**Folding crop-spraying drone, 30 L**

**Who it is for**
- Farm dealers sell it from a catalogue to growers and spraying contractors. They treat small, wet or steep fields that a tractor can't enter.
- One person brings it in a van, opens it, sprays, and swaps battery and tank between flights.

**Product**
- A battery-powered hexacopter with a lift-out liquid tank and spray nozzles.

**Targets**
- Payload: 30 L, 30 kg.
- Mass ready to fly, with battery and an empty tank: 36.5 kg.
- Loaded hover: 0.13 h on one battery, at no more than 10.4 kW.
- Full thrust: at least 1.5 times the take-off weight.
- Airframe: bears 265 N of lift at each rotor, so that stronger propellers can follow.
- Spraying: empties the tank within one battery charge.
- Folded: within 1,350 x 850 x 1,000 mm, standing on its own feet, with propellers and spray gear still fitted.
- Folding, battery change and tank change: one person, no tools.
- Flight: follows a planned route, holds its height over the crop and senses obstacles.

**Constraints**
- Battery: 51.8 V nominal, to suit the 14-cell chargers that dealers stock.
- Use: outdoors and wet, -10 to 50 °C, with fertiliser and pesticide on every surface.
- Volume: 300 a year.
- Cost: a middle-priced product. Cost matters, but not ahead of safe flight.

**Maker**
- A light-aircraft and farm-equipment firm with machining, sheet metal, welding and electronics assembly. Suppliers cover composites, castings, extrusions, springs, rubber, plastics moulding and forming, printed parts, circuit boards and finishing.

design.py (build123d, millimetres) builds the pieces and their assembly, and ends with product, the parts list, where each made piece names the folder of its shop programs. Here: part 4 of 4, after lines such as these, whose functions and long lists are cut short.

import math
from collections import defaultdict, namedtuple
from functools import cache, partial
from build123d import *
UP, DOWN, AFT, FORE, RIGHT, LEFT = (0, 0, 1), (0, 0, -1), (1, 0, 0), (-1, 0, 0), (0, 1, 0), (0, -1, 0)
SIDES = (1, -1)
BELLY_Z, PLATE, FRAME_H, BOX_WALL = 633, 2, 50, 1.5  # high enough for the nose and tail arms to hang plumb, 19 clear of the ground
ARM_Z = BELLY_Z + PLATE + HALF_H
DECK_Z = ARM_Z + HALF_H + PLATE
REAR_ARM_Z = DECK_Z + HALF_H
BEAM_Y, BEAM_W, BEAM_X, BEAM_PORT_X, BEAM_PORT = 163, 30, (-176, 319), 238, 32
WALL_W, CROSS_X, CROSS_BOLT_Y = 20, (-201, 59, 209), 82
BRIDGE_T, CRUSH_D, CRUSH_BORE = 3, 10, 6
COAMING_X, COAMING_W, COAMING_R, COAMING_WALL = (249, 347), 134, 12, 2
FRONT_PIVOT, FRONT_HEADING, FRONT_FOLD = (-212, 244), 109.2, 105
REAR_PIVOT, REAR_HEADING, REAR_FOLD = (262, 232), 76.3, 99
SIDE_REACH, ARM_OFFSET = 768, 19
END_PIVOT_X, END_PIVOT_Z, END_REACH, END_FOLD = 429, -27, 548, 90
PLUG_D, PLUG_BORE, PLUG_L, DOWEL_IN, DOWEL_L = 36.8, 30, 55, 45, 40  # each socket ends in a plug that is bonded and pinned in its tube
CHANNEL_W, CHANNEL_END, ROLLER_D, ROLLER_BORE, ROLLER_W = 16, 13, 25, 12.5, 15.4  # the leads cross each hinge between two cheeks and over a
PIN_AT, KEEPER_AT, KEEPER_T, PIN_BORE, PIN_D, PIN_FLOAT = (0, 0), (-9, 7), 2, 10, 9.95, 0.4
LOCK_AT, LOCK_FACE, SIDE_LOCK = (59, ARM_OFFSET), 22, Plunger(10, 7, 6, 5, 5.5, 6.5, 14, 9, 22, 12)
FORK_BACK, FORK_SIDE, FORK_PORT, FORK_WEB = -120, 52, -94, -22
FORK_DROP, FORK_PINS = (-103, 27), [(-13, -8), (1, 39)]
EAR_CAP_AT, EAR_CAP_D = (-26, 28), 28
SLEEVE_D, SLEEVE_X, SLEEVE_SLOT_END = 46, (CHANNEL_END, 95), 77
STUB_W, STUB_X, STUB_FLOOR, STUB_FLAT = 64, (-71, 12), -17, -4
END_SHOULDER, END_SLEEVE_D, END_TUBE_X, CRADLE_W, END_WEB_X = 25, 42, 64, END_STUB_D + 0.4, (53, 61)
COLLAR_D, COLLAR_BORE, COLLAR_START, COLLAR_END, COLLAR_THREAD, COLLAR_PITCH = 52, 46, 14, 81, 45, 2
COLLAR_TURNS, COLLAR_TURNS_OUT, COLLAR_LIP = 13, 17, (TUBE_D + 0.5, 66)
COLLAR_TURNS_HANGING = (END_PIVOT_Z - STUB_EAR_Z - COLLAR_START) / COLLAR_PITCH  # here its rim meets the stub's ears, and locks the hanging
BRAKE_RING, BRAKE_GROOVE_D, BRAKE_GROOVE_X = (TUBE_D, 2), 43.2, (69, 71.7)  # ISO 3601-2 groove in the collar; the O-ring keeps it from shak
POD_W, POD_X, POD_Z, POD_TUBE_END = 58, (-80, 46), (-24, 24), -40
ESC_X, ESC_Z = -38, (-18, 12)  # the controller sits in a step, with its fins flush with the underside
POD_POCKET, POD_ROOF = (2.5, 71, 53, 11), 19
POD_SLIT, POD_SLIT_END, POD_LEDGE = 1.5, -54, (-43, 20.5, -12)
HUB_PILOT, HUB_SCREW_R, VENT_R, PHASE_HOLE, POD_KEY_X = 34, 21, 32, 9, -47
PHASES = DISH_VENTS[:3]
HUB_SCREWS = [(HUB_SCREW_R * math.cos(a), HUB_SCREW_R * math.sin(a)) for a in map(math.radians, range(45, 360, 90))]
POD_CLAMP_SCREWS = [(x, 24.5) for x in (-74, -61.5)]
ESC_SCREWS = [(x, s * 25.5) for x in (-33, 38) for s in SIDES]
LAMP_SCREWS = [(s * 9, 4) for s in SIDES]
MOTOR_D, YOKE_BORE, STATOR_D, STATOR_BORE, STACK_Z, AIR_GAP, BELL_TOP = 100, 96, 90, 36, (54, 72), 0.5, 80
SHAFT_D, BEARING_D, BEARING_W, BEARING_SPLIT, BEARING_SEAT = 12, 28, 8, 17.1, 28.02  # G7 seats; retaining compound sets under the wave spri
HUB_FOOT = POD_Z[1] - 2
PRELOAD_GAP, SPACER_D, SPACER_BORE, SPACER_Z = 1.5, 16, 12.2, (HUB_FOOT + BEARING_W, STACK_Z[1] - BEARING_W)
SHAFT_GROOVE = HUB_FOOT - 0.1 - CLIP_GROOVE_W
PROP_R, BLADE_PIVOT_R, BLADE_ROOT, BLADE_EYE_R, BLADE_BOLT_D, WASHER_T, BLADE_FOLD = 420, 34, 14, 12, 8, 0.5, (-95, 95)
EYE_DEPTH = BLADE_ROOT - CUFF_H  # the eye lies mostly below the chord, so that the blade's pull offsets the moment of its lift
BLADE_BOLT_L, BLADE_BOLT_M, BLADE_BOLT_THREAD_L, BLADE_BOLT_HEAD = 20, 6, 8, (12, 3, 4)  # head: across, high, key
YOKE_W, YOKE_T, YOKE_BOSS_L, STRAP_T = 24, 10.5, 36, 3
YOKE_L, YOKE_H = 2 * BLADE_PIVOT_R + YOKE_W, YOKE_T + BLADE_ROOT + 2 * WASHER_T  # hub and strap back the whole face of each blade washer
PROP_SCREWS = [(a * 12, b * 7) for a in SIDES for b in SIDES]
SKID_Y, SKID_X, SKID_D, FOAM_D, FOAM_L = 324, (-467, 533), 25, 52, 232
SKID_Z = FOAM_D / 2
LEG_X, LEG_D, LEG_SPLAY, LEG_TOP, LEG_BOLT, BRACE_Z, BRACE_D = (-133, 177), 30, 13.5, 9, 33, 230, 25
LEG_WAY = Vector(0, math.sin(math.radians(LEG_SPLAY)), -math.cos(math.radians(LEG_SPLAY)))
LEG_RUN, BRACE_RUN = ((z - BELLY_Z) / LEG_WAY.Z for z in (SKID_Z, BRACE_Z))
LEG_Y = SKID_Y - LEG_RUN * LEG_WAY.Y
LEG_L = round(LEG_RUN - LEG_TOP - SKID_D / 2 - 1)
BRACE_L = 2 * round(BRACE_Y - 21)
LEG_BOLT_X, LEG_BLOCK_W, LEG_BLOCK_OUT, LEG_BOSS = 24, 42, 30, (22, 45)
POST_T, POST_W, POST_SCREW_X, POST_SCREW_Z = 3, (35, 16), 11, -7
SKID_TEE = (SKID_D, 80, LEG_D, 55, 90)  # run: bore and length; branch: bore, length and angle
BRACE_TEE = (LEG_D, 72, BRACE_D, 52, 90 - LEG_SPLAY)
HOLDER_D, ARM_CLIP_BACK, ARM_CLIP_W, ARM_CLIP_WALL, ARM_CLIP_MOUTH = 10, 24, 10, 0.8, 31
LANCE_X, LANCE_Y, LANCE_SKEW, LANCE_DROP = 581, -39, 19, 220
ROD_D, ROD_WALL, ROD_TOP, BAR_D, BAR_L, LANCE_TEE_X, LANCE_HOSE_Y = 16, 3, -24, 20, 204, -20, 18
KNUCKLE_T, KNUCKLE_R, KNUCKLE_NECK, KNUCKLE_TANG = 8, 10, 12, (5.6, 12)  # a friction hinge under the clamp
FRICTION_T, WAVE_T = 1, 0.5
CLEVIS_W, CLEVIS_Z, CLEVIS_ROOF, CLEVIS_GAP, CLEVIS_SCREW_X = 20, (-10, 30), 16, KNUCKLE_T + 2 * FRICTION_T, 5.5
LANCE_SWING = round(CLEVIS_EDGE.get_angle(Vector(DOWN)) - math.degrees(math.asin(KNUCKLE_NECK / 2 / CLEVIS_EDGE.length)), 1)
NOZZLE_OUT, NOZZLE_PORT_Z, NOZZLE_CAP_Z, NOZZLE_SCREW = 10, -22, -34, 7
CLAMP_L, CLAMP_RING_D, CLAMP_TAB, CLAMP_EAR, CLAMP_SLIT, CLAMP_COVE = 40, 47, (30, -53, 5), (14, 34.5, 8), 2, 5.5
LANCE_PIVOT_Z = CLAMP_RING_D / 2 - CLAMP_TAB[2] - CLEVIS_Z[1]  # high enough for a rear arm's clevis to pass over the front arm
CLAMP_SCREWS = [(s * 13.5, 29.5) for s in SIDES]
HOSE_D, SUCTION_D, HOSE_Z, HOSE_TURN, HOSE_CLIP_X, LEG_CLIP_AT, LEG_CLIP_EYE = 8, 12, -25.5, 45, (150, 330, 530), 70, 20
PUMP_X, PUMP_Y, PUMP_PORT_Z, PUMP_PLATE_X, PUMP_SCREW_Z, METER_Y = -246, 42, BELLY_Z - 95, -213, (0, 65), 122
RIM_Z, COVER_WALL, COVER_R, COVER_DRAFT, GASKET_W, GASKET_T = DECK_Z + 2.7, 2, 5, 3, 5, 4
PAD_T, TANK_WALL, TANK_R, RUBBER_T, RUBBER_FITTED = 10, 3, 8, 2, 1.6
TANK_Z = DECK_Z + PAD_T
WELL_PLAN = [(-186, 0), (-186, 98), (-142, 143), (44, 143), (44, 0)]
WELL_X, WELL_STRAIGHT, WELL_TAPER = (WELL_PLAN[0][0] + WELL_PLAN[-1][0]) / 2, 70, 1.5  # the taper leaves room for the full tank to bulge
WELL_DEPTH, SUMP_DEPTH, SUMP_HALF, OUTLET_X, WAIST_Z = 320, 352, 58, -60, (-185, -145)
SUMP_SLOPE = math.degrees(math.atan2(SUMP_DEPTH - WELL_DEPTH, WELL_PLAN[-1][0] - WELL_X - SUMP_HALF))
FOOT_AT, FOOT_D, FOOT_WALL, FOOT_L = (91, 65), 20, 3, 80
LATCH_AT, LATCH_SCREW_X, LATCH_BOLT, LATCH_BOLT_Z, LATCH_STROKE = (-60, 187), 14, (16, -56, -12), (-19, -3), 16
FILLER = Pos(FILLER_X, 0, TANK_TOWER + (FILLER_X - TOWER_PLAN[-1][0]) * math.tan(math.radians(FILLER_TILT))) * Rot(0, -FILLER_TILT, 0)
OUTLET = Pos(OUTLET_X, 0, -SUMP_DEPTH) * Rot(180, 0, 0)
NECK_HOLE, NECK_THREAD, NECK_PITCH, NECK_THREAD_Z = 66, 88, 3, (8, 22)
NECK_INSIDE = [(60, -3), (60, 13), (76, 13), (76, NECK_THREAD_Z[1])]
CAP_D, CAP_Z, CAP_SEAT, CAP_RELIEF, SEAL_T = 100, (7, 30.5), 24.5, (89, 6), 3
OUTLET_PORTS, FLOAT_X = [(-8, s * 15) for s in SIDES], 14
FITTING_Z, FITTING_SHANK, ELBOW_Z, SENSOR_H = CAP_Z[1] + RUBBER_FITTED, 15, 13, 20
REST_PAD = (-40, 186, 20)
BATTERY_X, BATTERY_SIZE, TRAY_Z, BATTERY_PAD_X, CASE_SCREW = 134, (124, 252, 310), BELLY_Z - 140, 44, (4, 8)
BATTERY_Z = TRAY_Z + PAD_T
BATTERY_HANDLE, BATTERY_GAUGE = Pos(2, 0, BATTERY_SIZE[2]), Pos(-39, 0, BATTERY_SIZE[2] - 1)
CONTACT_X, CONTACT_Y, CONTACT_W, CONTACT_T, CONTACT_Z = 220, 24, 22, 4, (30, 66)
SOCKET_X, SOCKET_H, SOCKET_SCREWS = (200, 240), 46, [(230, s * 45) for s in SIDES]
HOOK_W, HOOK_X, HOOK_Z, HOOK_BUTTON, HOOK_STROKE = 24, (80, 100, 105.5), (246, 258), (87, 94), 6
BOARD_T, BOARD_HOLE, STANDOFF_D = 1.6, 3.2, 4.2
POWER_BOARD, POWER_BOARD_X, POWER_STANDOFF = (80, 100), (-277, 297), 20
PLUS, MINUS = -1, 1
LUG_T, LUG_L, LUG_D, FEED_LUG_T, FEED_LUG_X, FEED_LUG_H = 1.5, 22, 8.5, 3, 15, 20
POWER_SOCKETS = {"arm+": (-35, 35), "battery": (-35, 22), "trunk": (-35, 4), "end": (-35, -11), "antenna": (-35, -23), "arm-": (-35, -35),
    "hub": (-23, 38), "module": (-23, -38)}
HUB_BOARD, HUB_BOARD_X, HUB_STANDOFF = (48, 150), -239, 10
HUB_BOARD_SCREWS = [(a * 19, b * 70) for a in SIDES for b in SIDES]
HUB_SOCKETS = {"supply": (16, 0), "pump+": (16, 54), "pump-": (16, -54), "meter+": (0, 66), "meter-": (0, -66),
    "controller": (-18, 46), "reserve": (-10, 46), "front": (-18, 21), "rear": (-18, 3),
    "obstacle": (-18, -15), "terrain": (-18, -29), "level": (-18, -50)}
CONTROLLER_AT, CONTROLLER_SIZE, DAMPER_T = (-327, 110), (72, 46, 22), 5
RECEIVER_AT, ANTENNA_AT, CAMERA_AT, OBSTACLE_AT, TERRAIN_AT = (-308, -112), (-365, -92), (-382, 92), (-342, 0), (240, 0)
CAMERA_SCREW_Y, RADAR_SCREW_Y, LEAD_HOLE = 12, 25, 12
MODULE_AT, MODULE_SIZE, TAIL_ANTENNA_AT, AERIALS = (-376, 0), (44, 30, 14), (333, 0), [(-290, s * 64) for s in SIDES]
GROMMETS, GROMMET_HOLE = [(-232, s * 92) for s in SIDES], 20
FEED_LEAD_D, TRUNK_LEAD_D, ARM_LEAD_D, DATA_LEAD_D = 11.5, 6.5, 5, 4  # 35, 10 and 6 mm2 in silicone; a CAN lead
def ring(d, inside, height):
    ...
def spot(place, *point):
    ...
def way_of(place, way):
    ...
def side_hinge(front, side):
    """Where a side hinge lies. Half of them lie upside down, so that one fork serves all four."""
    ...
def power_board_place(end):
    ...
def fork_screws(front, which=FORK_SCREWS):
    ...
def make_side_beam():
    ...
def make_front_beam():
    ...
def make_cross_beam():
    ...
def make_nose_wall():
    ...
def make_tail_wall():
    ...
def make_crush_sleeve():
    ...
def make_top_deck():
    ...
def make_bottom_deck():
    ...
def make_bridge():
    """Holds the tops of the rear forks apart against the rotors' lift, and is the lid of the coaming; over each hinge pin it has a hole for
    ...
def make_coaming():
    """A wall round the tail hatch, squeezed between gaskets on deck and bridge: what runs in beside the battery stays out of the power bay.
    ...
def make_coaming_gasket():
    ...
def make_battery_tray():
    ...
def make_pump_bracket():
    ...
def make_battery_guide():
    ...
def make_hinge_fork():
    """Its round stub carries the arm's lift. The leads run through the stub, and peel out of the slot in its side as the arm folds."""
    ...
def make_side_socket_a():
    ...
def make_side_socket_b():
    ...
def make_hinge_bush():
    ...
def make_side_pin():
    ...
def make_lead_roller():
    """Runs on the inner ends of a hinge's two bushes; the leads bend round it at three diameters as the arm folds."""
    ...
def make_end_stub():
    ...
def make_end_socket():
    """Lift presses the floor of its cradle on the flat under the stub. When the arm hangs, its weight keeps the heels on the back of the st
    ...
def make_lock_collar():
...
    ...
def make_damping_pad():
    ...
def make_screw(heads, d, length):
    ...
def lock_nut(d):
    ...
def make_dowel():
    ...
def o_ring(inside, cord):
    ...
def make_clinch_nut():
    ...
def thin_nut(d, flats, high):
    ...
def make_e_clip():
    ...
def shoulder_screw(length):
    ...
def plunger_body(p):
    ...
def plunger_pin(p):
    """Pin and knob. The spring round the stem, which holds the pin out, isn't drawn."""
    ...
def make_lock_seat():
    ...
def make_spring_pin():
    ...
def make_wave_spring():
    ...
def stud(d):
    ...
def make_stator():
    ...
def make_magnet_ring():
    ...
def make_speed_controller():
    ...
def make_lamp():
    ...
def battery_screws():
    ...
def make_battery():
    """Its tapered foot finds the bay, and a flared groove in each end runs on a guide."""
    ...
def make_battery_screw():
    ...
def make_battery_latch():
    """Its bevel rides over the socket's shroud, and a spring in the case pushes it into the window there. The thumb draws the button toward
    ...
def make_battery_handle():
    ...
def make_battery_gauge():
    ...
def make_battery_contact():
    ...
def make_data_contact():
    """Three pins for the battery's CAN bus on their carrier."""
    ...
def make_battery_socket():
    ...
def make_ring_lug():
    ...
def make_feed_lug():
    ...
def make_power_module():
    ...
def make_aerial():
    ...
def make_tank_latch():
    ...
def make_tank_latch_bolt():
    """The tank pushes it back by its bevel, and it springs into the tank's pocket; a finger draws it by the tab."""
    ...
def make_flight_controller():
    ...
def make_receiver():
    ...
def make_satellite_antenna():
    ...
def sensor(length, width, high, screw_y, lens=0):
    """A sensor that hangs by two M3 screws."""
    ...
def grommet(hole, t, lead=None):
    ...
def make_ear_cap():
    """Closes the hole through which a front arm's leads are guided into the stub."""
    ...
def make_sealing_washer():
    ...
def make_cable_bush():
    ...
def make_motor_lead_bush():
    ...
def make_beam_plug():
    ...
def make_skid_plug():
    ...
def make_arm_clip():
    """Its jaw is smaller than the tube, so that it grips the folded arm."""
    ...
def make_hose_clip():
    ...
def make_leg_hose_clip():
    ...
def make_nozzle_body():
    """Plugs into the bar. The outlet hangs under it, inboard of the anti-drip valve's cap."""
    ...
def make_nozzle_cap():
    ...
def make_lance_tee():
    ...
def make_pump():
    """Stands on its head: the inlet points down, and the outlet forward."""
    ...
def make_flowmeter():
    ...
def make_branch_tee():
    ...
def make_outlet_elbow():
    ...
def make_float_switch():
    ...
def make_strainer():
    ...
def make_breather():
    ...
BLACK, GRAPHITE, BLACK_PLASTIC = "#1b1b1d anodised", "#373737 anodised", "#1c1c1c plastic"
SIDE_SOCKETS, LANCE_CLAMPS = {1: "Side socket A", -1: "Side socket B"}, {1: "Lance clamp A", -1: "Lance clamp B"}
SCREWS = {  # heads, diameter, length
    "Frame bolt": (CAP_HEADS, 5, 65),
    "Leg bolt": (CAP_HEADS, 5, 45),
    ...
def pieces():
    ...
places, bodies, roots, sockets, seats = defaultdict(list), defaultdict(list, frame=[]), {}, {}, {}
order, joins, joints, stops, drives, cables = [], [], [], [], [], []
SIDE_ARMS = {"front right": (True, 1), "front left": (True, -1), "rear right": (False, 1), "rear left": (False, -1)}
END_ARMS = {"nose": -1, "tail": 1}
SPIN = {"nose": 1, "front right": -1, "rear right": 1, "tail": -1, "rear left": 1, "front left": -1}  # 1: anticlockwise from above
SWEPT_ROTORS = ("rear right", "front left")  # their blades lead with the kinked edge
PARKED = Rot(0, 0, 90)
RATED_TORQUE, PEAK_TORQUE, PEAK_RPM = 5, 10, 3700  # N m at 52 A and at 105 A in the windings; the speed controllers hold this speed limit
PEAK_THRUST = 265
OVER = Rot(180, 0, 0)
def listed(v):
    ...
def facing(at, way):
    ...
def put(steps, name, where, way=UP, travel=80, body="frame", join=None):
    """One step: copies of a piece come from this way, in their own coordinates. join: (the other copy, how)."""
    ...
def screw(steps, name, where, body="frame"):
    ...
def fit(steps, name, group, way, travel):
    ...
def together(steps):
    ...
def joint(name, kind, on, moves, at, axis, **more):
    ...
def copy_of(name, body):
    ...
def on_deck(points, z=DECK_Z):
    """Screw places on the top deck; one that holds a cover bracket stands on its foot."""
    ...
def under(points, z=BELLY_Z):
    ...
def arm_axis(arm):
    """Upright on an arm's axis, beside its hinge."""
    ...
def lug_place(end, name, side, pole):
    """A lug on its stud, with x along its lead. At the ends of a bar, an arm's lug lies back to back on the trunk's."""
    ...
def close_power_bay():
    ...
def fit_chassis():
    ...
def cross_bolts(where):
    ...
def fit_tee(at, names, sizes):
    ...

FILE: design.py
def fit_holder(socket, x, end):
    group, face = [], LEG_BLOCK_OUT + POST_T
    stalk = socket * Location(Plane((0, face, folded_tube(x)[1] - BELLY_Z), x_dir=RIGHT, z_dir=AFT))
    holder = put(group, f"{end} arm holder", stalk)
    put(group, f"{end} holder post", socket * Location(Plane((0, LEG_BLOCK_OUT, POST_SCREW_Z), x_dir=UP, z_dir=RIGHT)), DOWN, 20)
    screw(group, "Frame screw, thread lock", stalk * facing((-POST_T, 0, 0), FORE))
    put(group, "Arm clip", stalk * Pos(holder_length(x) + ARM_CLIP_BACK, 0, 0), AFT, 20)
    screw(group, "Bracket screw", stalk * facing((holder_length(x) + ARM_CLIP_WALL, 0, 0), AFT))
    fit(order, f"{holder} on its post", group, way_of(socket, RIGHT), 15)
    screw(order, "Frame screw, thread lock", [socket * facing((s * POST_SCREW_X, face, POST_SCREW_Z), RIGHT) for s in SIDES])


def fit_landing_gear():
    legs = {}
    for x, end in zip(LEG_X, ("Front", "Rear")):
        for s in SIDES:
            at = Pos(x, s * LEG_Y, BELLY_Z) * Rot(0, 0, 90 - 90 * s)
            down = legs[x, s] = at * Location(Plane((0, 0, 0), x_dir=LEG_WAY, z_dir=FORE))
            put(order, "Leg socket", at, DOWN, 20)
            screw(order, "Frame bolt", on_deck([(x + k * LEG_BOLT_X, s * BEAM_Y) for k in SIDES]))
            leg = put(order, "Leg", down * Pos(LEG_TOP, 0, 0), AFT, 45)
            if x > 0:
                put(order, "Leg hose clip", down * Pos(LEG_CLIP_AT, 0, 0), AFT, LEG_L, join=(leg, "clamp"))
            cross_bolts([down * Pos(LEG_BOLT, 0, 0)])
            fit_holder(at, x, end)
        put(order, "Leg brace", Pos(x, -BRACE_L / 2, BRACE_Z) * Rot(0, 0, 90), DOWN, 180)
        for s in SIDES:
            fit_tee(legs[x, s] * Pos(BRACE_RUN, 0, 0) * Rot(0, 180, 0), ("Brace clamp A", "Brace clamp B"), BRACE_TEE)
    for s in SIDES:
        skid = put(order, "Skid", Pos(SKID_X[0] + 2, s * SKID_Y, SKID_Z) * Rot(s * LEG_SPLAY, 0, 0), (0, s, 0), 50)
        for x in LEG_X:
            fit_tee(legs[x, s] * Location(Plane((LEG_RUN, 0, 0), x_dir=UP, z_dir=LEFT)), ("Skid clamp",) * 2, SKID_TEE)
        for x, out in zip(SKID_X, (-1, 1)):
            put(order, "Skid plug", facing((x - 2 * out, s * SKID_Y, SKID_Z), (out, 0, 0)), UP, 20, join=(skid, "press"))
            put(order, "Skid sleeve", Pos(x, s * SKID_Y, SKID_Z) * Rot(0, 0, 90 + 90 * out), FORE, FOAM_L + 5, join=(skid, "press"))


def fit_rotor(arm, reach):
    at, body, rotor, motor, bell, unit = arm_axis(arm) * Pos(reach, 0, 0), f"{arm} arm", f"{arm} rotor", [], [], []
    hub = put(motor, "Stator hub", at, body=body)
    stator = put(motor, "Motor stator", at, UP, 30, body, (hub, "glue"))
    put(motor, "Wave spring", at * Pos(0, 0, SPACER_Z[1] - PRELOAD_GAP), UP, 20, body)
    parked = at * PARKED
    top = put(bell, "Rotor bell", parked, body=rotor)
    magnets = put(bell, "Motor magnet ring", parked, DOWN, 15, rotor, (top, "glue"))
    shaft = put(bell, "Motor shaft", at, UP, 70, rotor, (top, "press"))

    def press_bearing(steps, z):
        """Each bearing is pressed up the shaft by its inner ring; its outer ring slides into the hub, so that no force passes the balls."""
        put(steps, "Bearing outer ring", at * Pos(0, 0, z), DOWN, z, body, (hub, "glue"))
        put(steps, "Bearing inner ring", at * Pos(0, 0, z), DOWN, z, rotor, (shaft, "press"))
        together(steps)

    press_bearing(bell, SPACER_Z[1])
    put(bell, "Bearing spacer", at * Pos(0, 0, SPACER_Z[0]), DOWN, 50, rotor)
    fit(motor, f"{arm} bell", bell, UP, 65)
    press_bearing(motor, HUB_FOOT)
    put(motor, "E-clip", at * Pos(0, 0, SHAFT_GROOVE), FORE, 30, rotor)
    pod = put(unit, "Motor pod", at, body=body, join=(copy_of("End tube" if arm in END_ARMS else "Side tube", body), "clamp"))
    put(unit, "Cable bush", at * facing((POD_TUBE_END + 7.5, 0, 0), FORE), UP, 55, body, (pod, "press"))
    put(unit, "Motor lead bush", [at * Pos(x, y, POD_ROOF) for x, y in PHASES], UP, 15, body, (pod, "press"))
    fit(unit, f"{arm} motor", motor, UP, 30)
    screw(unit, "Unit screw, thread lock", [at * p for p in under(HUB_SCREWS, POD_ROOF)], body)
    put(unit, "Speed controller", at, DOWN, 35, body)
    screw(unit, "Small screw, thread lock", [at * p for p in under(ESC_SCREWS, ESC_Z[0] - 2.5)], body)
    put(unit, "Arm lamp", at * Pos(POD_X[1], 0, 0), AFT, 20, body)
    put(unit, "Small screw", [at * facing((POD_X[1] + 2, y, z), AFT) for y, z in LAMP_SCREWS], UP, 30, body)
    fit(order, f"{arm} rotor unit", unit, way_of(at, AFT), 55)
    screw(order, "Pod screw", [at * p for p in under(POD_CLAMP_SCREWS, POD_LEDGE[2])], body)
    screw(order, "Bracket screw", at * Pos(POD_KEY_X, 0, POD_Z[0]) * OVER, body)
    joint(rotor, "hinge", body, rotor, at.position, (0, 0, SPIN[arm]))
    drives.append({"joint": rotor, "by": [stator, magnets], "rated": RATED_TORQUE, "peak": PEAK_TORQUE, "speed": PEAK_RPM * 6})


def fit_propeller(arm, reach):
    at, rotor, group = arm_axis(arm) * Pos(reach, 0, BELL_TOP) * PARKED, f"{arm} rotor", []
    kind = ("Swept blade" if arm in SWEPT_ROTORS else "Blade") + (" CCW" if SPIN[arm] > 0 else " CW")
    put(group, "Propeller hub", at, body=rotor)
    pivots = [at * Rot(0, 0, turn) * Pos(BLADE_PIVOT_R, 0, 0) for turn in (0, 180)]
    for k, pivot in enumerate(pivots):
        name = f"{arm} blade {k + 1}"
        washer = put(group, "Blade washer", pivot * Pos(0, 0, YOKE_T), UP, 20, rotor)
        eye, moulding = pivot * Pos(0, 0, YOKE_T + WASHER_T + EYE_DEPTH), []
        bush = put(moulding, "Blade bush", eye, body=name)
        wing = put(moulding, kind, eye, UP, 30, name, (bush, "overmould"))
        fit(group, name, moulding, UP, 30)
        put(group, "Blade washer", pivot * Pos(0, 0, YOKE_H - WASHER_T), UP, 20, rotor)
        joint(name, "hinge", rotor, name, pivot.position, (UP, DOWN)[k], range=list(BLADE_FOLD), holds_by=[washer, wing])
    put(group, "Hub strap", at * Pos(0, 0, YOKE_H), UP, 20, rotor)
    put(group, "Blade bolt, thread lock", [p * Pos(0, 0, YOKE_H + STRAP_T) for p in pivots], UP, 25, rotor)
    fit(order, f"{arm} propeller", group, UP, 30)
    screw(order, "Propeller screw, thread lock", [at * Pos(x, y, YOKE_H + STRAP_T) for x, y in PROP_SCREWS], rotor)


def lance_place(arm):
    """The middle of a lance's cross bar, with y toward the arm; and 1 if x then points outward."""
    front, side = SIDE_ARMS[arm]
    hand = side if front else -side
    return arm_axis(arm) * Pos(LANCE_X, hand * LANCE_Y, -LANCE_DROP) * Rot(0, 0, 90 - hand * (90 + LANCE_SKEW)), hand


def blades_folded(arm):
    return {f"{arm} blade 1": 90, f"{arm} blade 2": 90}


def fit_lance(arm, pipe):
    """Hinges a lance under its clamp; gives the joints as they stand when it is swung up."""
    (bar_at, hand), body, lance, group = lance_place(arm), f"{arm} arm", f"{arm} lance", []
    seat = arm_axis(arm) * Pos(LANCE_X, 0, 0) * Rot(0, 0, 90 - 90 * hand)
    clamp = put(order, LANCE_CLAMPS[hand], seat, (hand, 0, 0), SIDE_REACH - LANCE_X, body, (pipe, "clamp"))
    screw(order, "Clamp screw", [seat * p for p in under(CLAMP_SCREWS, -CLAMP_EAR[2])], body)

    hinge = bar_at * Pos(0, 0, LANCE_DROP + LANCE_PIVOT_Z)
    pivot, out, ear = hinge.position, way_of(hinge, (hand, 0, 0)), CLEVIS_W / 2
    axis = Vector(DOWN).cross(out)
    bar = put(group, "Lance bar", bar_at * Pos(-BAR_L / 2, 0, 0), body=lance)
    rod = put(group, "Lance rod", Pos(pivot) * Pos(0, 0, ROD_TOP) * Rot(0, 90, 0), FORE, 15, lance, (bar, "weld"))
    knuckle = put(group, "Lance knuckle", Location(Plane(pivot, x_dir=out, z_dir=axis).offset(-KNUCKLE_T / 2)), RIGHT, 20, lance, (rod, "weld"))
    put(group, "Lance tee", bar_at * Pos(hand * LANCE_TEE_X, 0, 0), (-hand, 0, 0), BAR_L / 2, lance, (bar, "clamp"))
    for turn in (0, 180):
        end = bar_at * Rot(0, 0, turn) * Pos(BAR_L / 2, 0, 0)
        put(group, "Nozzle body", end, AFT, 20, lance)
        screw(group, "Small screw", end * Pos(-NOZZLE_SCREW, 0, BAR_D / 2), lance)
        put(group, "Nozzle cap", end * Pos(NOZZLE_OUT, 0, NOZZLE_CAP_Z), DOWN, 15, lance)
    clevis = put(group, "Lance clevis", hinge, UP, 40, body)
    washer = put(group, "Friction washer", [hinge * Pos(0, y, 0) * Rot(-90, 0, 0) for y in (KNUCKLE_T / 2, -CLEVIS_GAP / 2)], AFT, 25, body)
    screw(group, "Lance bolt", hinge * facing((0, ear, 0), RIGHT), body)
    put(group, "Wave washer", hinge * facing((0, -ear, 0), LEFT), UP, 15, body)
    put(group, "Frame nut", hinge * facing((0, -ear - WAVE_T, 0), LEFT), UP, 15, body)
    fit(order, lance, group, DOWN, 40)
    screw(order, "Clamp screw", [hinge * Pos(s * CLEVIS_SCREW_X, 0, CLEVIS_Z[1] + CLAMP_TAB[2]) for s in SIDES], body)
    joint(lance, "hinge", body, lance, pivot, axis, range=[0, LANCE_SWING], after=blades_folded(arm), holds_by=[washer, knuckle])
    stops.extend({"joint": lance, "at": angle, "between": [knuckle, clevis]} for angle in (0, LANCE_SWING))
    return blades_folded(arm) | {lance: LANCE_SWING}


def fit_side_arm(arm):
    (front, side), at, body, hand = SIDE_ARMS[arm], arm_axis(arm), f"{arm} arm", lance_place(arm)[1]
    hinge, socket, fold = side_hinge(front, side), sockets[arm], FRONT_FOLD if front else REAR_FOLD
    pipe = put(order, "Side tube", at * Pos(SLEEVE_X[1], 0, 0), AFT, PLUG_L + 5, body, (socket, "glue"))
    put(order, "Dowel", at * facing((SLEEVE_X[1] + DOWEL_IN, -DOWEL_L / 2, 0), RIGHT), (0, 0, hand), 50, body, (socket, "glue"))
    put(order, "Hose clip", [at * Pos(x, 0, 0) * Rot(-hand * HOSE_TURN, 0, 0) for x in HOSE_CLIP_X], AFT, SIDE_REACH - HOSE_CLIP_X[0], body, (pipe, "clamp"))
    lance_up = fit_lance(arm, pipe)

    lock, face = f"{arm} lock", facing(spot(hinge, *LOCK_AT) - (0, 0, LOCK_FACE), DOWN)
    put(order, "Side lock", face, UP, SIDE_LOCK.length + SIDE_LOCK.stroke + 3, body)
    pin = put(order, "Side lock pin", face, body=lock)
    together(order)
    joint(lock, "slide", body, lock, face.position, DOWN, range=[0, SIDE_LOCK.stroke])
    # A rear arm folds first, with its lance swung up to pass over the front arm; the front arm then swings in under it.
    first = {lock: SIDE_LOCK.stroke} | (blades_folded(arm) | {arm.replace("front", "rear") + " fold": REAR_FOLD} if front else lance_up)
    joint(f"{arm} fold", "hinge", "frame", body, hinge.position, (0, 0, -hand), range=[0, fold], after=first, holds_by=[pin, seats[arm]])
    clip = f"Arm clip-{1 + 2 * front + (side < 0)}"
    stops.append({"joint": f"{arm} fold", "at": fold, "between": [pipe, clip]})
    fit_rotor(arm, SIDE_REACH)


def fit_end_arm(arm):
    at, body, lock = arm_axis(arm), f"{arm} arm", f"{arm} lock"
    socket, ringed, group = sockets[arm], [], []
    put(group, "End tube", at * Pos(END_TUBE_X, 0, 0), body=body, join=(socket, "glue"))
    collar = put(ringed, "Lock collar", at, body=lock)
    put(ringed, "Collar O-ring", at * facing((sum(BRAKE_GROOVE_X) / 2, 0, 0), AFT), UP, 25, lock)
    fit(group, f"{arm} collar", ringed, way_of(at, FORE), 25)
    fit(order, f"{arm} tube with its collar", group, way_of(at, AFT), COLLAR_END + PLUG_L)
    put(order, "Dowel", at * facing((END_TUBE_X + DOWEL_IN, -DOWEL_L / 2, 0), RIGHT), UP, 50, body, (socket, "glue"))
    # One hand holds the arm while the other runs the collar back; with the arm let down, the collar is run up again and locks it plumb.
    joint(f"{arm} fold", "hinge", "frame", body, spot(at, 0, 0, END_PIVOT_Z), way_of(at, RIGHT), range=[0, END_FOLD],
          after={lock: 360 * COLLAR_TURNS} | blades_folded(arm), holds_by=[collar, roots[arm]])
    joint(lock, "screw", body, lock, at.position, way_of(at, AFT), pitch=COLLAR_PITCH, range=[0, 360 * COLLAR_TURNS_OUT], comes_out=True)
    fit_rotor(arm, END_REACH)


def fit_avionics_and_covers():
    deck = ("Top deck-1", "glue")  # double-sided tape, which can be peeled off
    put(order, "Hub board", Pos(HUB_BOARD_X, 0, DECK_Z - PLATE + HUB_STANDOFF))
    screw(order, "Small screw", [Pos(HUB_BOARD_X + x, y, DECK_Z - PLATE + HUB_STANDOFF + BOARD_T) for x, y in HUB_BOARD_SCREWS])
    pad = put(order, "Damping pad", Pos(*CONTROLLER_AT, DECK_Z), join=deck)
    put(order, "Flight controller", Pos(*CONTROLLER_AT, DECK_Z + DAMPER_T), join=(pad, "glue"))
    put(order, "Receiver", Pos(*RECEIVER_AT, DECK_Z), join=deck)
    put(order, "Power module", Pos(*MODULE_AT, DECK_Z), join=deck)
    put(order, "Satellite antenna", Pos(*ANTENNA_AT, DECK_Z), join=deck)
    put(order, "Ear cap", [Pos(*at, DECK_Z - PLATE) for at in fork_screws(True, [EAR_CAP_AT])], UP, 10)
    put(order, "Hood gasket", Pos(0, 0, DECK_Z), join=deck)
    put(order, "Tail gasket", Pos(0, 0, DECK_Z), join=deck)
    put(order, "Rail gasket", [Pos(0, 0, DECK_Z), Pos(0, 0, DECK_Z + GASKET_T) * OVER], join=deck)
    put(order, "Rest pad", [Pos(REST_PAD[0], s * BEAM_Y, DECK_Z) for s in SIDES], join=deck)
    for name, fixings in (("Hood", ("nose", "cheek")), ("Rear cover", ("tail", "rail"))):
        put(order, name, Pos(0, 0, RIM_Z), UP, 100)
        for hole in cover_holes(*fixings):
            way = Vector(hole.along)
            seat = Pos(0, 0, RIM_Z) * facing(way * 0.5 + hole.points[0], -way)
            put(order, "Sealing washer", seat, UP, 10)
            screw(order, "Small screw", seat * Pos(0, 0, 0.8))


def fit_through_cap(lid, name, size, where, body):
    put(lid, f"{size} fitting seal", [at * Pos(0, 0, -RUBBER_FITTED) for at in where], UP, 10, body)
    put(lid, name, where, UP, 50, body)
    put(lid, f"{size} back nut", [at * Pos(0, 0, CAP_SEAT - FITTING_Z) * OVER for at in where], UP, 45, body)

def fit_tank_and_battery():
    at, group = Pos(0, 0, TANK_Z), []
    tank = put(group, "Tank", at, body="tank")
    sole = (FOOT_AT[0] - SUMP_HALF) * math.tan(math.radians(SUMP_SLOPE)) - SUMP_DEPTH - FOOT_L
    feet = [at * Pos(WELL_X, 0, sole) * Rot(0, 0, turn) * Pos(FOOT_AT[0], s * FOOT_AT[1]) for turn in (0, 180) for s in SIDES]
    put(group, "Tank foot", feet, DOWN, 30, "tank", (tank, "weld"))
    for neck, name, body in ((at * OUTLET, "Outlet cap", "tank"), (at * FILLER, "Filler cap", "filler cap")):
        put(group, "Tank neck", neck, UP, 20, "tank", (tank, "weld"))
        lid, top = [], neck * Pos(0, 0, FITTING_Z)
        put(lid, name, neck, body=body)
        put(lid, "Cap seal", neck * Pos(0, 0, CAP_SEAT - SEAL_T), DOWN, 25, body)
        if body == "tank":
            put(group, "Strainer", neck * Pos(0, 0, NECK_INSIDE[1][1]), UP, 65, body)
            fit_through_cap(lid, "Level sensor", "Small", [top * Pos(FLOAT_X, 0, 0)], body)
            fit_through_cap(lid, "Outlet elbow", "Large", [top * Pos(x, y) * Rot(0, 0, 0 if y > 0 else 180) for x, y in OUTLET_PORTS], body)
        else:
            fit_through_cap(lid, "Breather", "Small", [top], body)
            joint(body, "screw", "tank", body, neck.position, way_of(neck, UP), pitch=NECK_PITCH, range=[0, 2160], comes_out=True)
        fit(group, name.lower(), lid, way_of(neck, UP), 45)
    fit(order, "tank", group, UP, 480)
    order[-1]["aside"] = {"Tank latch bolt-1": [0, LATCH_STROKE, 0]}
    joint("tank lift", "slide", "frame", "tank", (OUTLET_X, 0, TANK_Z), UP, range=[0, 470], after={"tank latch": LATCH_STROKE}, comes_out=True, holds_by=["Tank latch bolt-1", tank])
    stops.append({"joint": "tank lift", "at": 0, "between": [tank, "Rest pad-3"]})

    at = Pos(BATTERY_X, 0, BATTERY_Z)
    battery = put(order, "Battery", at, UP, 420, "battery")
    for name, where in (("Battery handle", [BATTERY_HANDLE]), ("Battery gauge", [BATTERY_GAUGE]), ("Battery screw", battery_screws())):
        put(order, name, [at * place for place in where], body="battery")
        together(order)
    hook = put(order, "Battery latch", at, body="battery latch")
    together(order)
    joint("battery latch", "slide", "battery", "battery latch", spot(at, HOOK_X[1], 0, sum(HOOK_Z) / 2), FORE, range=[0, HOOK_STROKE])
    joint("battery lift", "slide", "frame", "battery", at.position, UP, range=[0, 290], after={"battery latch": HOOK_STROKE}, comes_out=True, holds_by=[hook, "Battery socket-1"])
    stops.append({"joint": "battery lift", "at": 0, "between": [battery, "Rest pad-1"]})


# ---- Cables and hoses

RED_LEAD, BLACK_LEAD, SIGNAL_LEAD, HOSE = "red rubber", "black rubber", "grey rubber", "#d8d8d2 plastic"


def run(d, finish, *stretches):
    """A cable through corner points, bent at 3.3 diameters. Each stretch is a body and the points that it carries; a corner on no body lies at a hinge."""
    points = [(body, Vector(p)) for body, some in stretches for p in some]
    legs = [b - a for (_, a), (_, b) in zip(points, points[1:])]
    wanted = [0, *(3.3 * d * math.tan(math.radians(a.get_angle(b)) / 2) + 1 for a, b in zip(legs, legs[1:])), 0]
    room = [min(1, (leg.length - 0.5) / (a + b or 1)) for leg, a, b in zip(legs, wanted, wanted[1:])]
    through = [(*points[0], legs[0])]
    for k, (body, corner) in enumerate(points[1:-1]):
        back = wanted[k + 1] * min(room[k:k + 2])
        through += [(body or points[k][0], corner - legs[k].normalized() * back, legs[k]), (body or points[k + 2][0], corner + legs[k + 1].normalized() * back, legs[k + 1])]
    through.append((*points[-1], legs[-1]))
    cables.append({"d": d, "finish": finish, "through": [[body, listed(p), listed(way.normalized())] for body, p, way in through]})


def lug_lead(end, name, side, pole, out):
    """Where a lead leaves its lug on a bus bar, and a point further out."""
    return [spot(lug_place(end, name, side, pole), LUG_L + k, 0, LUG_D / 2) for k in (0, out)]


def signal_lead(end, name, rise=21):
    at = spot(power_board_place(end), *POWER_SOCKETS[name], BOARD_T)
    return [at, at + (0, 0, rise)]


def to_hub(start, name, above_deck=46):
    (x, y), z = HUB_SOCKETS[name], DECK_Z + above_deck
    return [(*start[:2], z), (HUB_BOARD_X + x, y, z), (HUB_BOARD_X + x, y, DECK_Z - PLATE + HUB_STANDOFF + BOARD_T)]


def lay_arm_leads(arm):
    """Two 6 mm2 leads and a signal pair run from a power board through hinge and tube to the speed controller."""
    at, body = arm_axis(arm), f"{arm} arm"
    reach, dowel = (END_REACH, END_TUBE_X + DOWEL_IN) if arm in END_ARMS else (SIDE_REACH, SLEEVE_X[1] + DOWEL_IN)
    for pole, d, finish in ((MINUS, ARM_LEAD_D, BLACK_LEAD), (PLUS, ARM_LEAD_D, RED_LEAD), (0, 3, SIGNAL_LEAD)):
        y = 4.2 * pole
        if arm in END_ARMS:
            end = END_ARMS[arm]
            start = lug_lead(end, "end", 0, pole, 4) if pole else signal_lead(end, "end") + [spot(power_board_place(end), 38, 0, 21), spot(at, STUB_X[0] - 2, 0, 5)]
            start += [spot(at, x, y, 0) for x in (-38, -6)]
        else:
            front, side = SIDE_ARMS[arm]
            end, hinge = -1 if front else 1, side_hinge(front, side)
            up = way_of(hinge, UP).Z
            v = y * up
            start = lug_lead(end, "arm", side, pole, 10) if pole else signal_lead(end, "arm+" if side == end else "arm-", 17)
            if front:
                start += [spot(hinge, FORK_PORT + v, 72), spot(hinge, FORK_PORT + v, 25 + v)]
            else:
                start += [spot(hinge, FORK_DROP[0], FORK_DROP[1] + v, z) for z in (up * (ARM_Z - REAR_ARM_Z), 0)]
            start += [spot(hinge, -68, 25 + v), *(spot(hinge, x, ARM_OFFSET + v) for x in (-50, -4))]
        waves = [(x, 16 * (-1) ** k) for k, x in enumerate(range(dowel + 75, reach - 100, 38))]  # slack, drawn out as the arm folds
        inside = [(CHANNEL_END, 0), (dowel - 32, 0), (dowel - 12, 7), (dowel + 12, 7), (dowel + 45, 0), *waves, (waves[-1][0] + 30, 0), (reach - 30, 0)]
        run(d, finish, ("frame", start), (body, [spot(at, x, y, z) for x, z in inside]))
    for x, y in PHASES:
        run(ARM_LEAD_D, BLACK_LEAD, (body, [spot(at, reach + x, y, z) for z in (ESC_Z[1], STACK_Z[0] - 3.5)]))
    run(3, BLACK_LEAD, (body, [spot(at, reach + x, 0, 0) for x in (37, POD_X[1])]))  # lamp


def lay_supply_leads():
    """The battery's power and data leads and the tail antenna's go through the coaming; two fused pairs feed the avionics."""
    z, (_, back) = DECK_Z + CONTACT_Z[0], COAMING_X
    for pole, finish in ((PLUS, RED_LEAD), (MINUS, BLACK_LEAD)):
        top = spot(lug_place(1, "feed", 0, pole), FEED_LUG_X, 0, FEED_LUG_H)
        run(FEED_LEAD_D, finish, ("frame", [(SOCKET_X[1], top.Y, z), (top.X, top.Y, z), top]))
        aside = Vector(0, 2 * pole, 0)
        start = signal_lead(-1, "hub", 24)
        run(3, finish, ("frame", [aside + p for p in start + [(-282, start[1].Y, start[1].Z)] + to_hub((-282, start[1].Y), "supply", 52)]))
        start, (x, y) = signal_lead(-1, "module", 24), MODULE_AT
        run(3, finish, ("frame", [aside + p for p in start + [(-290, 30, start[1].Z), (x + 50, y, DECK_Z + 7), (x + MODULE_SIZE[0] / 2, y, DECK_Z + 7)]]))
    plug = signal_lead(1, "battery", 26)
    run(DATA_LEAD_D, SIGNAL_LEAD, ("frame", [(SOCKET_X[1], 0, z), (plug[1].X + 6, 0, z), *plug[::-1]]))
    plug, (x, y), top = signal_lead(1, "antenna", 26), TAIL_ANTENNA_AT, DECK_Z + FRAME_H + BRIDGE_T + 6
    run(DATA_LEAD_D, SIGNAL_LEAD, ("frame", plug + [(plug[1].X + 25, 0, DECK_Z + 8), (back - 20, 0, z), (x + 40, y, z), (x + 40, y, top), (x + 25, y, top)]))


def lay_radio_leads():
    """The power module feeds flight controller and receiver; camera and aerials go to the receiver."""
    (x, y), (u, v), (a, b), z = MODULE_AT, RECEIVER_AT, CONTROLLER_AT, DECK_Z + 8
    half, edge = MODULE_SIZE[1] / 2, b - CONTROLLER_SIZE[1] / 2
    run(3, BLACK_LEAD, ("frame", [(x + 18, y + half, z), (x + 22, y + half + 25, z + 4), (x + 22, edge, z + 4)]))
    run(3, BLACK_LEAD, ("frame", [(x + 18, y - half, z), (x + 18, y - half - 12, z), (u - 8, v + 36, z), (u - 8, v + 16, z)]))
    run(3, SIGNAL_LEAD, ("frame", [(*CAMERA_AT, DECK_Z - PLATE), *((*p, DECK_Z + 32) for p in (CAMERA_AT, (u, 40), (u, v))), (u, v, DECK_Z + 14)]))
    for k, at in enumerate(AERIALS):
        run(2.5, BLACK_LEAD, ("frame", [(*at, BELLY_Z + 9), (*at, z), (u + 6 + 12 * k, v + 28, z), (u + 6 + 12 * k, v + 16, z)]))


def lay_body_leads():
    for side in SIDES:
        hinge, y = side_hinge(True, side), side * (BEAM_Y - 9.5)
        beam = [(BEAM_X[0] + 8, y), (CROSS_X[2] - 5, y), (BEAM_PORT_X - 3, y + side * 2.5), (BEAM_PORT_X + 16, y - side * 22)]
        for pole, finish in ((MINUS, BLACK_LEAD), (PLUS, RED_LEAD)):
            z = ARM_Z + 6.5 * pole
            fork = [(p.X, p.Y, z) for p in (spot(hinge, FORK_PORT, v) for v in (76, 8))]
            run(TRUNK_LEAD_D, finish, ("frame", lug_lead(-1, "trunk", side, pole, 10) + fork + [(*p, z) for p in beam] + lug_lead(1, "trunk", side, pole, 14)[::-1]))
        start = signal_lead(1, "trunk", 22) + [(246, 60, ARM_Z + 13)] if side > 0 else [(*TERRAIN_AT, BELLY_Z), (*TERRAIN_AT, ARM_Z)]
        hatch = (-277, side * 84)
        fork = [(p.X, p.Y, ARM_Z + 5.5) for p in (spot(hinge, FORK_PORT + u, v) for u, v in ((6, 0), (6, 56), (-4, 78)))]
        start += [(*p, ARM_Z) for p in beam[:0:-1]] + [(BEAM_X[0] + 16, y, ARM_Z)]
        run(4, SIGNAL_LEAD, ("frame", start + fork + [(*hatch, ARM_Z + 10)] + to_hub(hatch, "rear" if side > 0 else "terrain")))
        x, y = GROMMETS[side < 0]
        sign = "+" if side > 0 else "-"
        run(5, BLACK_LEAD, ("frame", [(PUMP_X, side * (PUMP_Y + 26), BELLY_Z - 30), (x - 3, y, BELLY_Z - 30)] + to_hub((x - 3, y), "pump" + sign)))
        run(3, SIGNAL_LEAD, ("frame", [(x, side * METER_Y, PUMP_PORT_Z + 16), (x, side * METER_Y, BELLY_Z - 55), (x + 3, y, BELLY_Z - 15)] + to_hub((x + 3, y), "meter" + sign, 36)))
    start = signal_lead(-1, "trunk", 24)
    run(3, SIGNAL_LEAD, ("frame", start + [(-280, -12, start[1].Z)] + to_hub((-280, -12), "front", 36)))
    run(3, SIGNAL_LEAD, ("frame", [(*OBSTACLE_AT, BELLY_Z), (*OBSTACLE_AT, BELLY_Z + 14), (-322, -24, BELLY_Z + 14)] + to_hub((-322, -24), "obstacle", 40)))
    (x, y), (length, width, _), z = CONTROLLER_AT, CONTROLLER_SIZE, DECK_Z + DAMPER_T + 9
    run(5, SIGNAL_LEAD, ("frame", [(x + 10, y - width / 2, z), (x + 10, 56, z)] + to_hub((-290, 46), "controller", 40)))
    run(3, SIGNAL_LEAD, ("frame", [(x + length / 2, y, z), (x + length / 2 + 18, y, z)] + to_hub((x + length / 2 + 18, y), "reserve", 56)))
    run(3, SIGNAL_LEAD, ("frame", [(x - 4, y - width / 2, z), (x - 4, -70, z), (x + 2, RECEIVER_AT[1] + 16, DECK_Z + 8)]))
    run(3, SIGNAL_LEAD, ("frame", [(x - 20, y - width / 2, z), (x - 20, -50, z), (ANTENNA_AT[0] + 12, ANTENNA_AT[1] + 22, DECK_Z + 7)]))
    (x, y), sensor_end = GROMMETS[1], spot(Pos(0, 0, TANK_Z) * OUTLET, FLOAT_X, 0, FITTING_Z + SENSOR_H)
    low = sensor_end.Z - 16
    run(3, SIGNAL_LEAD, ("frame", [sensor_end, (sensor_end.X, 0, low), (-200, -50, low), (-200, -80, BELLY_Z - 140), (x, y + 5, BELLY_Z - 120)] + to_hub((x, y + 5), "level", 30)))


def lay_hoses():
    for side in SIDES:
        x, y, z = spot(Pos(0, 0, TANK_Z) * OUTLET, OUTLET_PORTS[0][0], -side * (OUTLET_PORTS[0][1] + 26), FITTING_Z + ELBOW_Z)
        run(SUCTION_D, HOSE, ("frame", [(x, y, z), (x, side * 95, z), (WELL_PLAN[0][0], side * 95, z),
            (PUMP_X, side * PUMP_Y, z), (PUMP_X, side * PUMP_Y, PUMP_PORT_Z - 36)]))
        run(HOSE_D, BLACK_PLASTIC, ("frame", [(PUMP_X - out, side * y, PUMP_PORT_Z) for out, y in ((40, PUMP_Y), (72, PUMP_Y), (72, METER_Y), (40, METER_Y))]))
    for arm, (front, side) in SIDE_ARMS.items():
        at, (bar, hand), y = arm_axis(arm), lance_place(arm), side * (METER_Y + 35)
        if front:
            start = [(PUMP_X - 18, y, PUMP_PORT_Z), (PUMP_X - 50, y, PUMP_PORT_Z), (-282, side * 240, PUMP_PORT_Z - 15)]
        else:
            eye = spot(places["Leg hose clip"][side < 0], 0, LEG_CLIP_EYE)
            start = [(PUMP_X + 18, y, PUMP_PORT_Z), (-100, y, PUMP_PORT_Z), eye - (50, 0, 0), eye + (100, 0, 0), (280, side * 245, BELLY_Z - 20)]
        tee = hand * LANCE_TEE_X
        clipped = ((100, HOSE_Z - 8), (135, HOSE_Z), (HOSE_CLIP_X[-1] + 8, HOSE_Z))
        along = [spot(at * Rot(-hand * HOSE_TURN, 0, 0), x, 0, z) for x, z in clipped]
        # It turns down under the clamp, close to the lance's pivot; the slack for the swing hangs beneath the arm.
        down = [spot(bar, x, LANCE_HOSE_Y, z) for x, z in ((0, LANCE_DROP + HOSE_Z), (0, 150), (3 * tee, 90), (tee, 35), (tee, 0))]
        run(HOSE_D, BLACK_PLASTIC, ("frame", start), (f"{arm} arm", along), (None, down[:1]), (f"{arm} lance", down[1:]))
        for s in SIDES:
            run(HOSE_D, BLACK_PLASTIC, (f"{arm} lance", [spot(bar, x, 0, NOZZLE_PORT_Z) for x in (tee + s * 18, s * (BAR_L / 2 + NOZZLE_OUT - 20))]))


def lay_out():
    fit_chassis()
    fit_landing_gear()
    for arm in SIDE_ARMS:
        fit_side_arm(arm)
    for arm in END_ARMS:
        fit_end_arm(arm)
    close_power_bay()
    fit_avionics_and_covers()
    fit_tank_and_battery()
    for arm in SPIN:
        fit_propeller(arm, END_REACH if arm in END_ARMS else SIDE_REACH)
        lay_arm_leads(arm)
    lay_supply_leads()
    lay_body_leads()
    lay_radio_leads()
    lay_hoses()


def flows():
    outlet, nozzle = Pos(0, 0, TANK_Z) * OUTLET, lance_place("front right")[0] * Pos(BAR_L / 2 + NOZZLE_OUT, 0, 0)
    drains = [{"of": "water", "bar": 0.05, "in": listed(spot(Pos(0, 0, TANK_Z) * FILLER, 0, 0, 10)),
        "out": listed(spot(outlet, x, y + math.copysign(24, y), FITTING_Z + ELBOW_Z)), "bore": 6} for x, y in OUTLET_PORTS]
    return drains + [{"of": "water", "bar": 3, "in": listed(spot(nozzle, -18, 0, NOZZLE_PORT_Z)), "out": listed(spot(nozzle, 0, 0, NOZZLE_CAP_Z - 17)), "bore": 1}]


def show():
    rear, front = ["rear right", "rear left"], ["front right", "front left"]

    def each(arms, what, to):
        return {f"{arm} {what}": to for arm in arms}

    def blades(arms):
        return each(arms, "blade 1", 90) | each(arms, "blade 2", 90)

    return [
        {"move": each(SPIN, "rotor", 1800), "seconds": 3, "steady": True},
        {"move": blades([*rear, *END_ARMS]) | each(END_ARMS, "lock", 360 * COLLAR_TURNS) | each(SIDE_ARMS, "lock", SIDE_LOCK.stroke), "seconds": 0.6},
        {"move": each(rear, "lance", LANCE_SWING), "seconds": 0.4},
        {"move": each(rear, "fold", REAR_FOLD), "seconds": 0.8},
        {"move": blades(front) | each(rear, "lance", 0), "seconds": 0.4},
        {"move": each(front, "fold", FRONT_FOLD) | each(END_ARMS, "fold", END_FOLD), "seconds": 1},
        {"move": each(END_ARMS, "lock", 360 * COLLAR_TURNS_HANGING) | each(SIDE_ARMS, "lock", 0), "seconds": 0.4},
    ]


def copies(name, shape):
    return [place * shape for place in places[name]]


def screws(name):
    return copies(name, make_screw(*SCREWS[name]))


if __name__ == "__main__":
    lay_out()
    assembly = Compound(children=[
        *copies("Top deck", make_top_deck()),  # Top deck
        *copies("Bottom deck", make_bottom_deck()),  # Bottom deck
        *copies("Side beam", make_side_beam()),  # Side beam
        *copies("Front beam", make_front_beam()),  # Front beam
        *copies("Cross beam", make_cross_beam()),  # Cross beam
        *copies("Nose wall", make_nose_wall()),  # Nose wall
        *copies("Tail wall", make_tail_wall()),  # Tail wall
        *copies("Skid", make_skid()),  # Skid
        *copies("Front arm holder", make_front_arm_holder()),  # Front arm holder
        *copies("Rear arm holder", make_rear_arm_holder()),  # Rear arm holder
        *copies("Front holder post", make_front_holder_post()),  # Front holder post
        *copies("Rear holder post", make_rear_holder_post()),  # Rear holder post
        *copies("Bridge", make_bridge()),  # Bridge
        *copies("Hub strap", make_hub_strap()),  # Hub strap
        *copies("Lance rod", make_lance_rod()),  # Lance rod
        *copies("Lance bar", make_lance_bar()),  # Lance bar
        *copies("Battery tray", make_battery_tray()),  # Battery tray
        *copies("Pump bracket", make_pump_bracket()),  # Pump bracket
        *copies("Nose bracket", make_nose_bracket()),  # Nose bracket
        *copies("Cheek bracket", make_cheek_bracket()),  # Cheek bracket
        *copies("Tail bracket", make_tail_bracket()),  # Tail bracket
        *copies("Rail bracket", make_rail_bracket()),  # Rail bracket
        *copies("Blade CW", make_blade_cw()),  # Blade CW
        *copies("Blade CCW", make_blade_ccw()),  # Blade CCW
        *copies("Swept blade CW", make_swept_blade_cw()),  # Swept blade CW
        *copies("Swept blade CCW", make_swept_blade_ccw()),  # Swept blade CCW
        *copies("Blade bush", make_blade_bush()),  # Blade bush
        *copies("Skid clamp", make_skid_clamp()),  # Skid clamp
        *copies("Brace clamp A", make_brace_clamp_a()),  # Brace clamp A
        *copies("Brace clamp B", make_brace_clamp_b()),  # Brace clamp B
        *copies("Hood gasket", make_hood_gasket()),  # Hood gasket
        *copies("Tail gasket", make_tail_gasket()),  # Tail gasket
        *copies("Rail gasket", make_rail_gasket()),  # Rail gasket
        *copies("Skid sleeve", make_skid_sleeve()),  # Skid sleeve
        *copies("Damping pad", make_damping_pad()),  # Damping pad
        *copies("Side socket A", make_side_socket_a()),  # Side socket A
        *copies("Side socket B", make_side_socket_b()),  # Side socket B
        *copies("Side tube", make_side_tube()),  # Side tube
        *copies("End tube", make_end_tube()),  # End tube
        *copies("Crush sleeve", make_crush_sleeve()),  # Crush sleeve
        *copies("Leg", make_leg()),  # Leg
        *copies("Leg brace", make_leg_brace()),  # Leg brace
        *copies("Leg socket", make_leg_socket()),  # Leg socket
        *copies("Battery guide", make_battery_guide()),  # Battery guide
        *copies("Hinge fork", make_hinge_fork()),  # Hinge fork
        *copies("Hinge bush", make_hinge_bush()),  # Hinge bush
        *copies("Side pin", make_side_pin()),  # Side pin
        *copies("End pin", make_end_pin()),  # End pin
        *copies("Lead roller", make_lead_roller()),  # Lead roller
        *copies("End stub", make_end_stub()),  # End stub
        *copies("End socket", make_end_socket()),  # End socket
        *copies("Lock collar", make_lock_collar()),  # Lock collar
        *copies("Motor pod", make_motor_pod()),  # Motor pod
        *copies("Stator hub", make_stator_hub()),  # Stator hub
        *copies("Rotor bell", make_rotor_bell()),  # Rotor bell
        *copies("Motor shaft", make_motor_shaft()),  # Motor shaft
        *copies("Propeller hub", make_propeller_hub()),  # Propeller hub
        *copies("Lance clamp A", make_lance_clamp_a()),  # Lance clamp A
        *copies("Lance clamp B", make_lance_clamp_b()),  # Lance clamp B
        *copies("Hood", make_hood()),  # Hood
        *copies("Rear cover", make_rear_cover()),  # Rear cover
        *copies("Tank", make_tank()),  # Tank
        *copies("Tank neck", make_tank_neck()),  # Tank neck
        *copies("Filler cap", make_filler_cap()),  # Filler cap
        *copies("Outlet cap", make_outlet_cap()),  # Outlet cap
        *copies("Cap seal", make_cap_seal()),  # Cap seal
        *copies("Rest pad", make_rest_pad()),  # Rest pad
        *copies("Power board", make_power_board()),  # Power board
        *copies("Hub board", make_hub_board()),  # Hub board
        *copies("Bus bar", make_bus_bar()),  # Bus bar
        *copies("Coaming", make_coaming()),  # Coaming
        *copies("Coaming gasket", make_coaming_gasket()),  # Coaming gasket
        *copies("Bearing spacer", make_bearing_spacer()),  # Bearing spacer
        *copies("Lance knuckle", make_lance_knuckle()),  # Lance knuckle
        *copies("Lance clevis", make_lance_clevis()),  # Lance clevis
        *copies("Tank foot", make_tank_foot()),  # Tank foot
        *copies("Rub strip", make_rub_strip()),  # Rub strip
        *copies("Motor stator", make_stator()),  # Motor stator
        *copies("Motor magnet ring", make_magnet_ring()),  # Motor magnet ring
        *copies("Speed controller", make_speed_controller()),  # Speed controller
        *copies("Arm lamp", make_lamp()),  # Arm lamp
        *copies("Battery", make_battery()),  # Battery
        *copies("Battery handle", make_battery_handle()),  # Battery handle
        *copies("Battery gauge", make_battery_gauge()),  # Battery gauge
        *copies("Battery latch", make_battery_latch()),  # Battery latch
        *copies("Battery screw", make_battery_screw()),  # Battery screw
        *copies("Battery socket", make_battery_socket()),  # Battery socket
        *copies("Battery contact", make_battery_contact()),  # Battery contact
        *copies("Data contact", make_data_contact()),  # Data contact
        *copies("Ring lug", make_ring_lug()),  # Ring lug
        *copies("Feed lug", make_feed_lug()),  # Feed lug
        *copies("Power module", make_power_module()),  # Power module
        *copies("Aerial", make_aerial()),  # Aerial
        *copies("Flight controller", make_flight_controller()),  # Flight controller
        *copies("Receiver", make_receiver()),  # Receiver
        *copies("Satellite antenna", make_satellite_antenna()),  # Satellite antenna
        *copies("Camera", sensor(30, 36, 32, CAMERA_SCREW_Y, lens=18)),  # Camera
        *copies("Obstacle radar", sensor(22, 90, 62, RADAR_SCREW_Y)),  # Obstacle radar
        *copies("Terrain radar", sensor(36, 76, 20, RADAR_SCREW_Y)),  # Terrain radar
        *copies("Grommet", grommet(GROMMET_HOLE, PLATE)),  # Grommet
        *copies("Ear cap", make_ear_cap()),  # Ear cap
        *copies("Beam grommet", grommet(BEAM_PORT, BOX_WALL)),  # Beam grommet
        *copies("Sealing washer", make_sealing_washer()),  # Sealing washer
        *copies("Feed grommet", grommet(GROMMET_HOLE, COAMING_WALL, FEED_LEAD_D)),  # Feed grommet
        *copies("Data grommet", grommet(LEAD_HOLE, COAMING_WALL, DATA_LEAD_D)),  # Data grommet
        *copies("Spring pin", make_spring_pin()),  # Spring pin
        *copies("Wave spring", make_wave_spring()),  # Wave spring
        *copies("Lock seat", make_lock_seat()),  # Lock seat
        *copies("Tank latch", make_tank_latch()),  # Tank latch
        *copies("Tank latch bolt", make_tank_latch_bolt()),  # Tank latch bolt
        *copies("Side lock", plunger_body(SIDE_LOCK)),  # Side lock
        *copies("Side lock pin", plunger_pin(SIDE_LOCK)),  # Side lock pin
        *copies("Keeper washer", ring(18, 5.5, KEEPER_T)),  # Keeper washer
        *copies("Small fitting seal", ring(14, 8, RUBBER_T)),  # Small fitting seal
        *copies("Large fitting seal", ring(18, 12, RUBBER_T)),  # Large fitting seal
        *copies("Cable bush", make_cable_bush()),  # Cable bush
        *copies("Motor lead bush", make_motor_lead_bush()),  # Motor lead bush
        *copies("Beam plug", make_beam_plug()),  # Beam plug
        *copies("Skid plug", make_skid_plug()),  # Skid plug
        *copies("Arm clip", make_arm_clip()),  # Arm clip
        *copies("Hose clip", make_hose_clip()),  # Hose clip
        *copies("Leg hose clip", make_leg_hose_clip()),  # Leg hose clip
        *copies("Nozzle body", make_nozzle_body()),  # Nozzle body
        *copies("Nozzle cap", make_nozzle_cap()),  # Nozzle cap
        *copies("Lance tee", make_lance_tee()),  # Lance tee
        *copies("Branch tee", make_branch_tee()),  # Branch tee
        *copies("Pump", make_pump()),  # Pump
        *copies("Flowmeter", make_flowmeter()),  # Flowmeter
        *copies("Outlet elbow", make_outlet_elbow()),  # Outlet elbow
        *copies("Level sensor", make_float_switch()),  # Level sensor
        *copies("Strainer", make_strainer()),  # Strainer
        *copies("Breather", make_breather()),  # Breather
        *copies("Blade bolt, thread lock", shoulder_screw(BLADE_BOLT_L)),  # Blade bolt, thread lock
        *copies("Frame nut", lock_nut(5)),  # Frame nut
        *copies("Feed nut", lock_nut(6)),  # Feed nut
        *copies("Bus stud", stud(5)),  # Bus stud
        *copies("Feed stud", stud(6)),  # Feed stud
        *copies("Clinch nut", make_clinch_nut()),  # Clinch nut
        *copies("Small back nut", thin_nut(8, 13, 4)),  # Small back nut
        *copies("Large back nut", thin_nut(12, 18, 6)),  # Large back nut
        *copies("Dowel", make_dowel()),  # Dowel
        *copies("E-clip", make_e_clip()),  # E-clip
        *copies("Blade washer", ring(YOKE_W, BLADE_BOLT_D + 0.4, WASHER_T)),  # Blade washer
        *copies("Friction washer", ring(10, 5.3, FRICTION_T)),  # Friction washer
        *copies("Wave washer", ring(10, 5.3, WAVE_T)),  # Wave washer
        *copies("Collar O-ring", o_ring(*BRAKE_RING)),  # Collar O-ring
        *copies("Bearing inner ring", ring(BEARING_SPLIT, SHAFT_D, BEARING_W)),  # Bearing inner ring
        *copies("Bearing outer ring", ring(BEARING_D, BEARING_SPLIT + 0.2, BEARING_W)),  # Bearing outer ring
        *copies("Long standoff", ring(STANDOFF_D, 3, POWER_STANDOFF)),  # Long standoff
        *copies("Short standoff", ring(STANDOFF_D, 3, HUB_STANDOFF)),  # Short standoff
        *screws("Frame bolt"),  # Frame bolt
        *screws("Leg bolt"),  # Leg bolt
        *screws("Frame screw, thread lock"),  # Frame screw, thread lock
        *screws("Long screw"),  # Long screw
        *screws("Lance bolt"),  # Lance bolt
        *screws("Pod screw"),  # Pod screw
        *screws("Clamp screw"),  # Clamp screw
        *screws("Unit screw, thread lock"),  # Unit screw, thread lock
        *screws("Bracket screw"),  # Bracket screw
        *screws("Propeller screw, thread lock"),  # Propeller screw, thread lock
        *screws("Bus screw, thread lock"),  # Bus screw, thread lock
        *screws("Small screw"),  # Small screw

        *screws("Small screw, thread lock"),  # Small screw, thread lock
    ])

    product = {
        "name": "Folding agricultural spraying hexacopter drone, 30 L",
        "yearly": 300,
        "pieces": pieces(),
        "bodies": dict(bodies),
        "joins": joins,
        "joints": sorted(joints, key=lambda j: (j["on"] != "frame", "rotor" in j["on"])),
        "stops": stops,
        "drives": drives,
        "tools": [{"on": "Tank-1", "at": [OUTLET_X, 0, TANK_Z - 90], "payload_kg": 30}],
        "balances": True,
        "carries": [{"on": ["Tank-1"], "newtons": 300}],
        # Main rail: 51.8 V (60.9 V full) from the battery, 196 A in a loaded hover and up to 404 A for seconds at full thrust (1.55 times the weight).
        #   Two 35 mm2 leads go to the rear pair of 48 mm2 bus bars, and two pairs of 10 mm2 (49 A each, 101 A peak) inside the side beams to the front pair.
        #   Every joint of this rail is a crimped lug bolted on copper; no motor current runs in a board or a small plug.
        # Avionics rails, each from its own fuse beside the front bus bars: the power module (3 A) gives 5 V 3 A to the flight controller and the nose antenna,
        #   and 12 V 2 A to receiver and camera. The hub board (5 A) gives 0.5 A each: 5 V to the flight controller's second input and to nothing else,
        #   5 V to flowmeters and level sensor, and 12 V to radars and tail antenna.
        # Battery: its BMS reports volts, amps, charge and temperature by the socket's data pins, the rear power board and the hub board to the flight controller's
        #   second CAN port. A divider on the hub board gives the bus voltage as well; either starts the low-battery return and landing.
        # Six motors: each by three 6 mm2 leads from the 120 A speed controller in its pod, which also lights the arm lamp. Each controller has two 6 mm2 leads
        #   from the bus bars (33 A, 67 A peak), and a throttle pair that reaches the flight controller through power board and hub board. No brakes or encoders.
        # Two pumps: own drivers, fused outlets on the hub board, one cable each. Flowmeters, level sensor and radars: one cable each to the hub board.
        # Camera and two aerials: one cable each to the receiver. Two satellite antennas, 700 apart, give a heading that the motor currents don't disturb.
        # Stopping: the handset disarms the motors; the battery's own switch, or pulling the battery, cuts all drives.
        "cables": cables,
        "order": order,
        "show": show(),
        "spec": {
            "grams": 36500, "size": [None, None, 905], "volts": 51.8, "watts": 10400, "run_hours": 0.13, "use": "outdoor, wet", "celsius": [-10, 50], "rpm": 2950,
            "loads": [{"on": f"Stator hub-{k + 1}", "newtons": PEAK_THRUST, "way": list(UP)} for k in range(len(SPIN))],
            "flows": flows(),
        },
    }
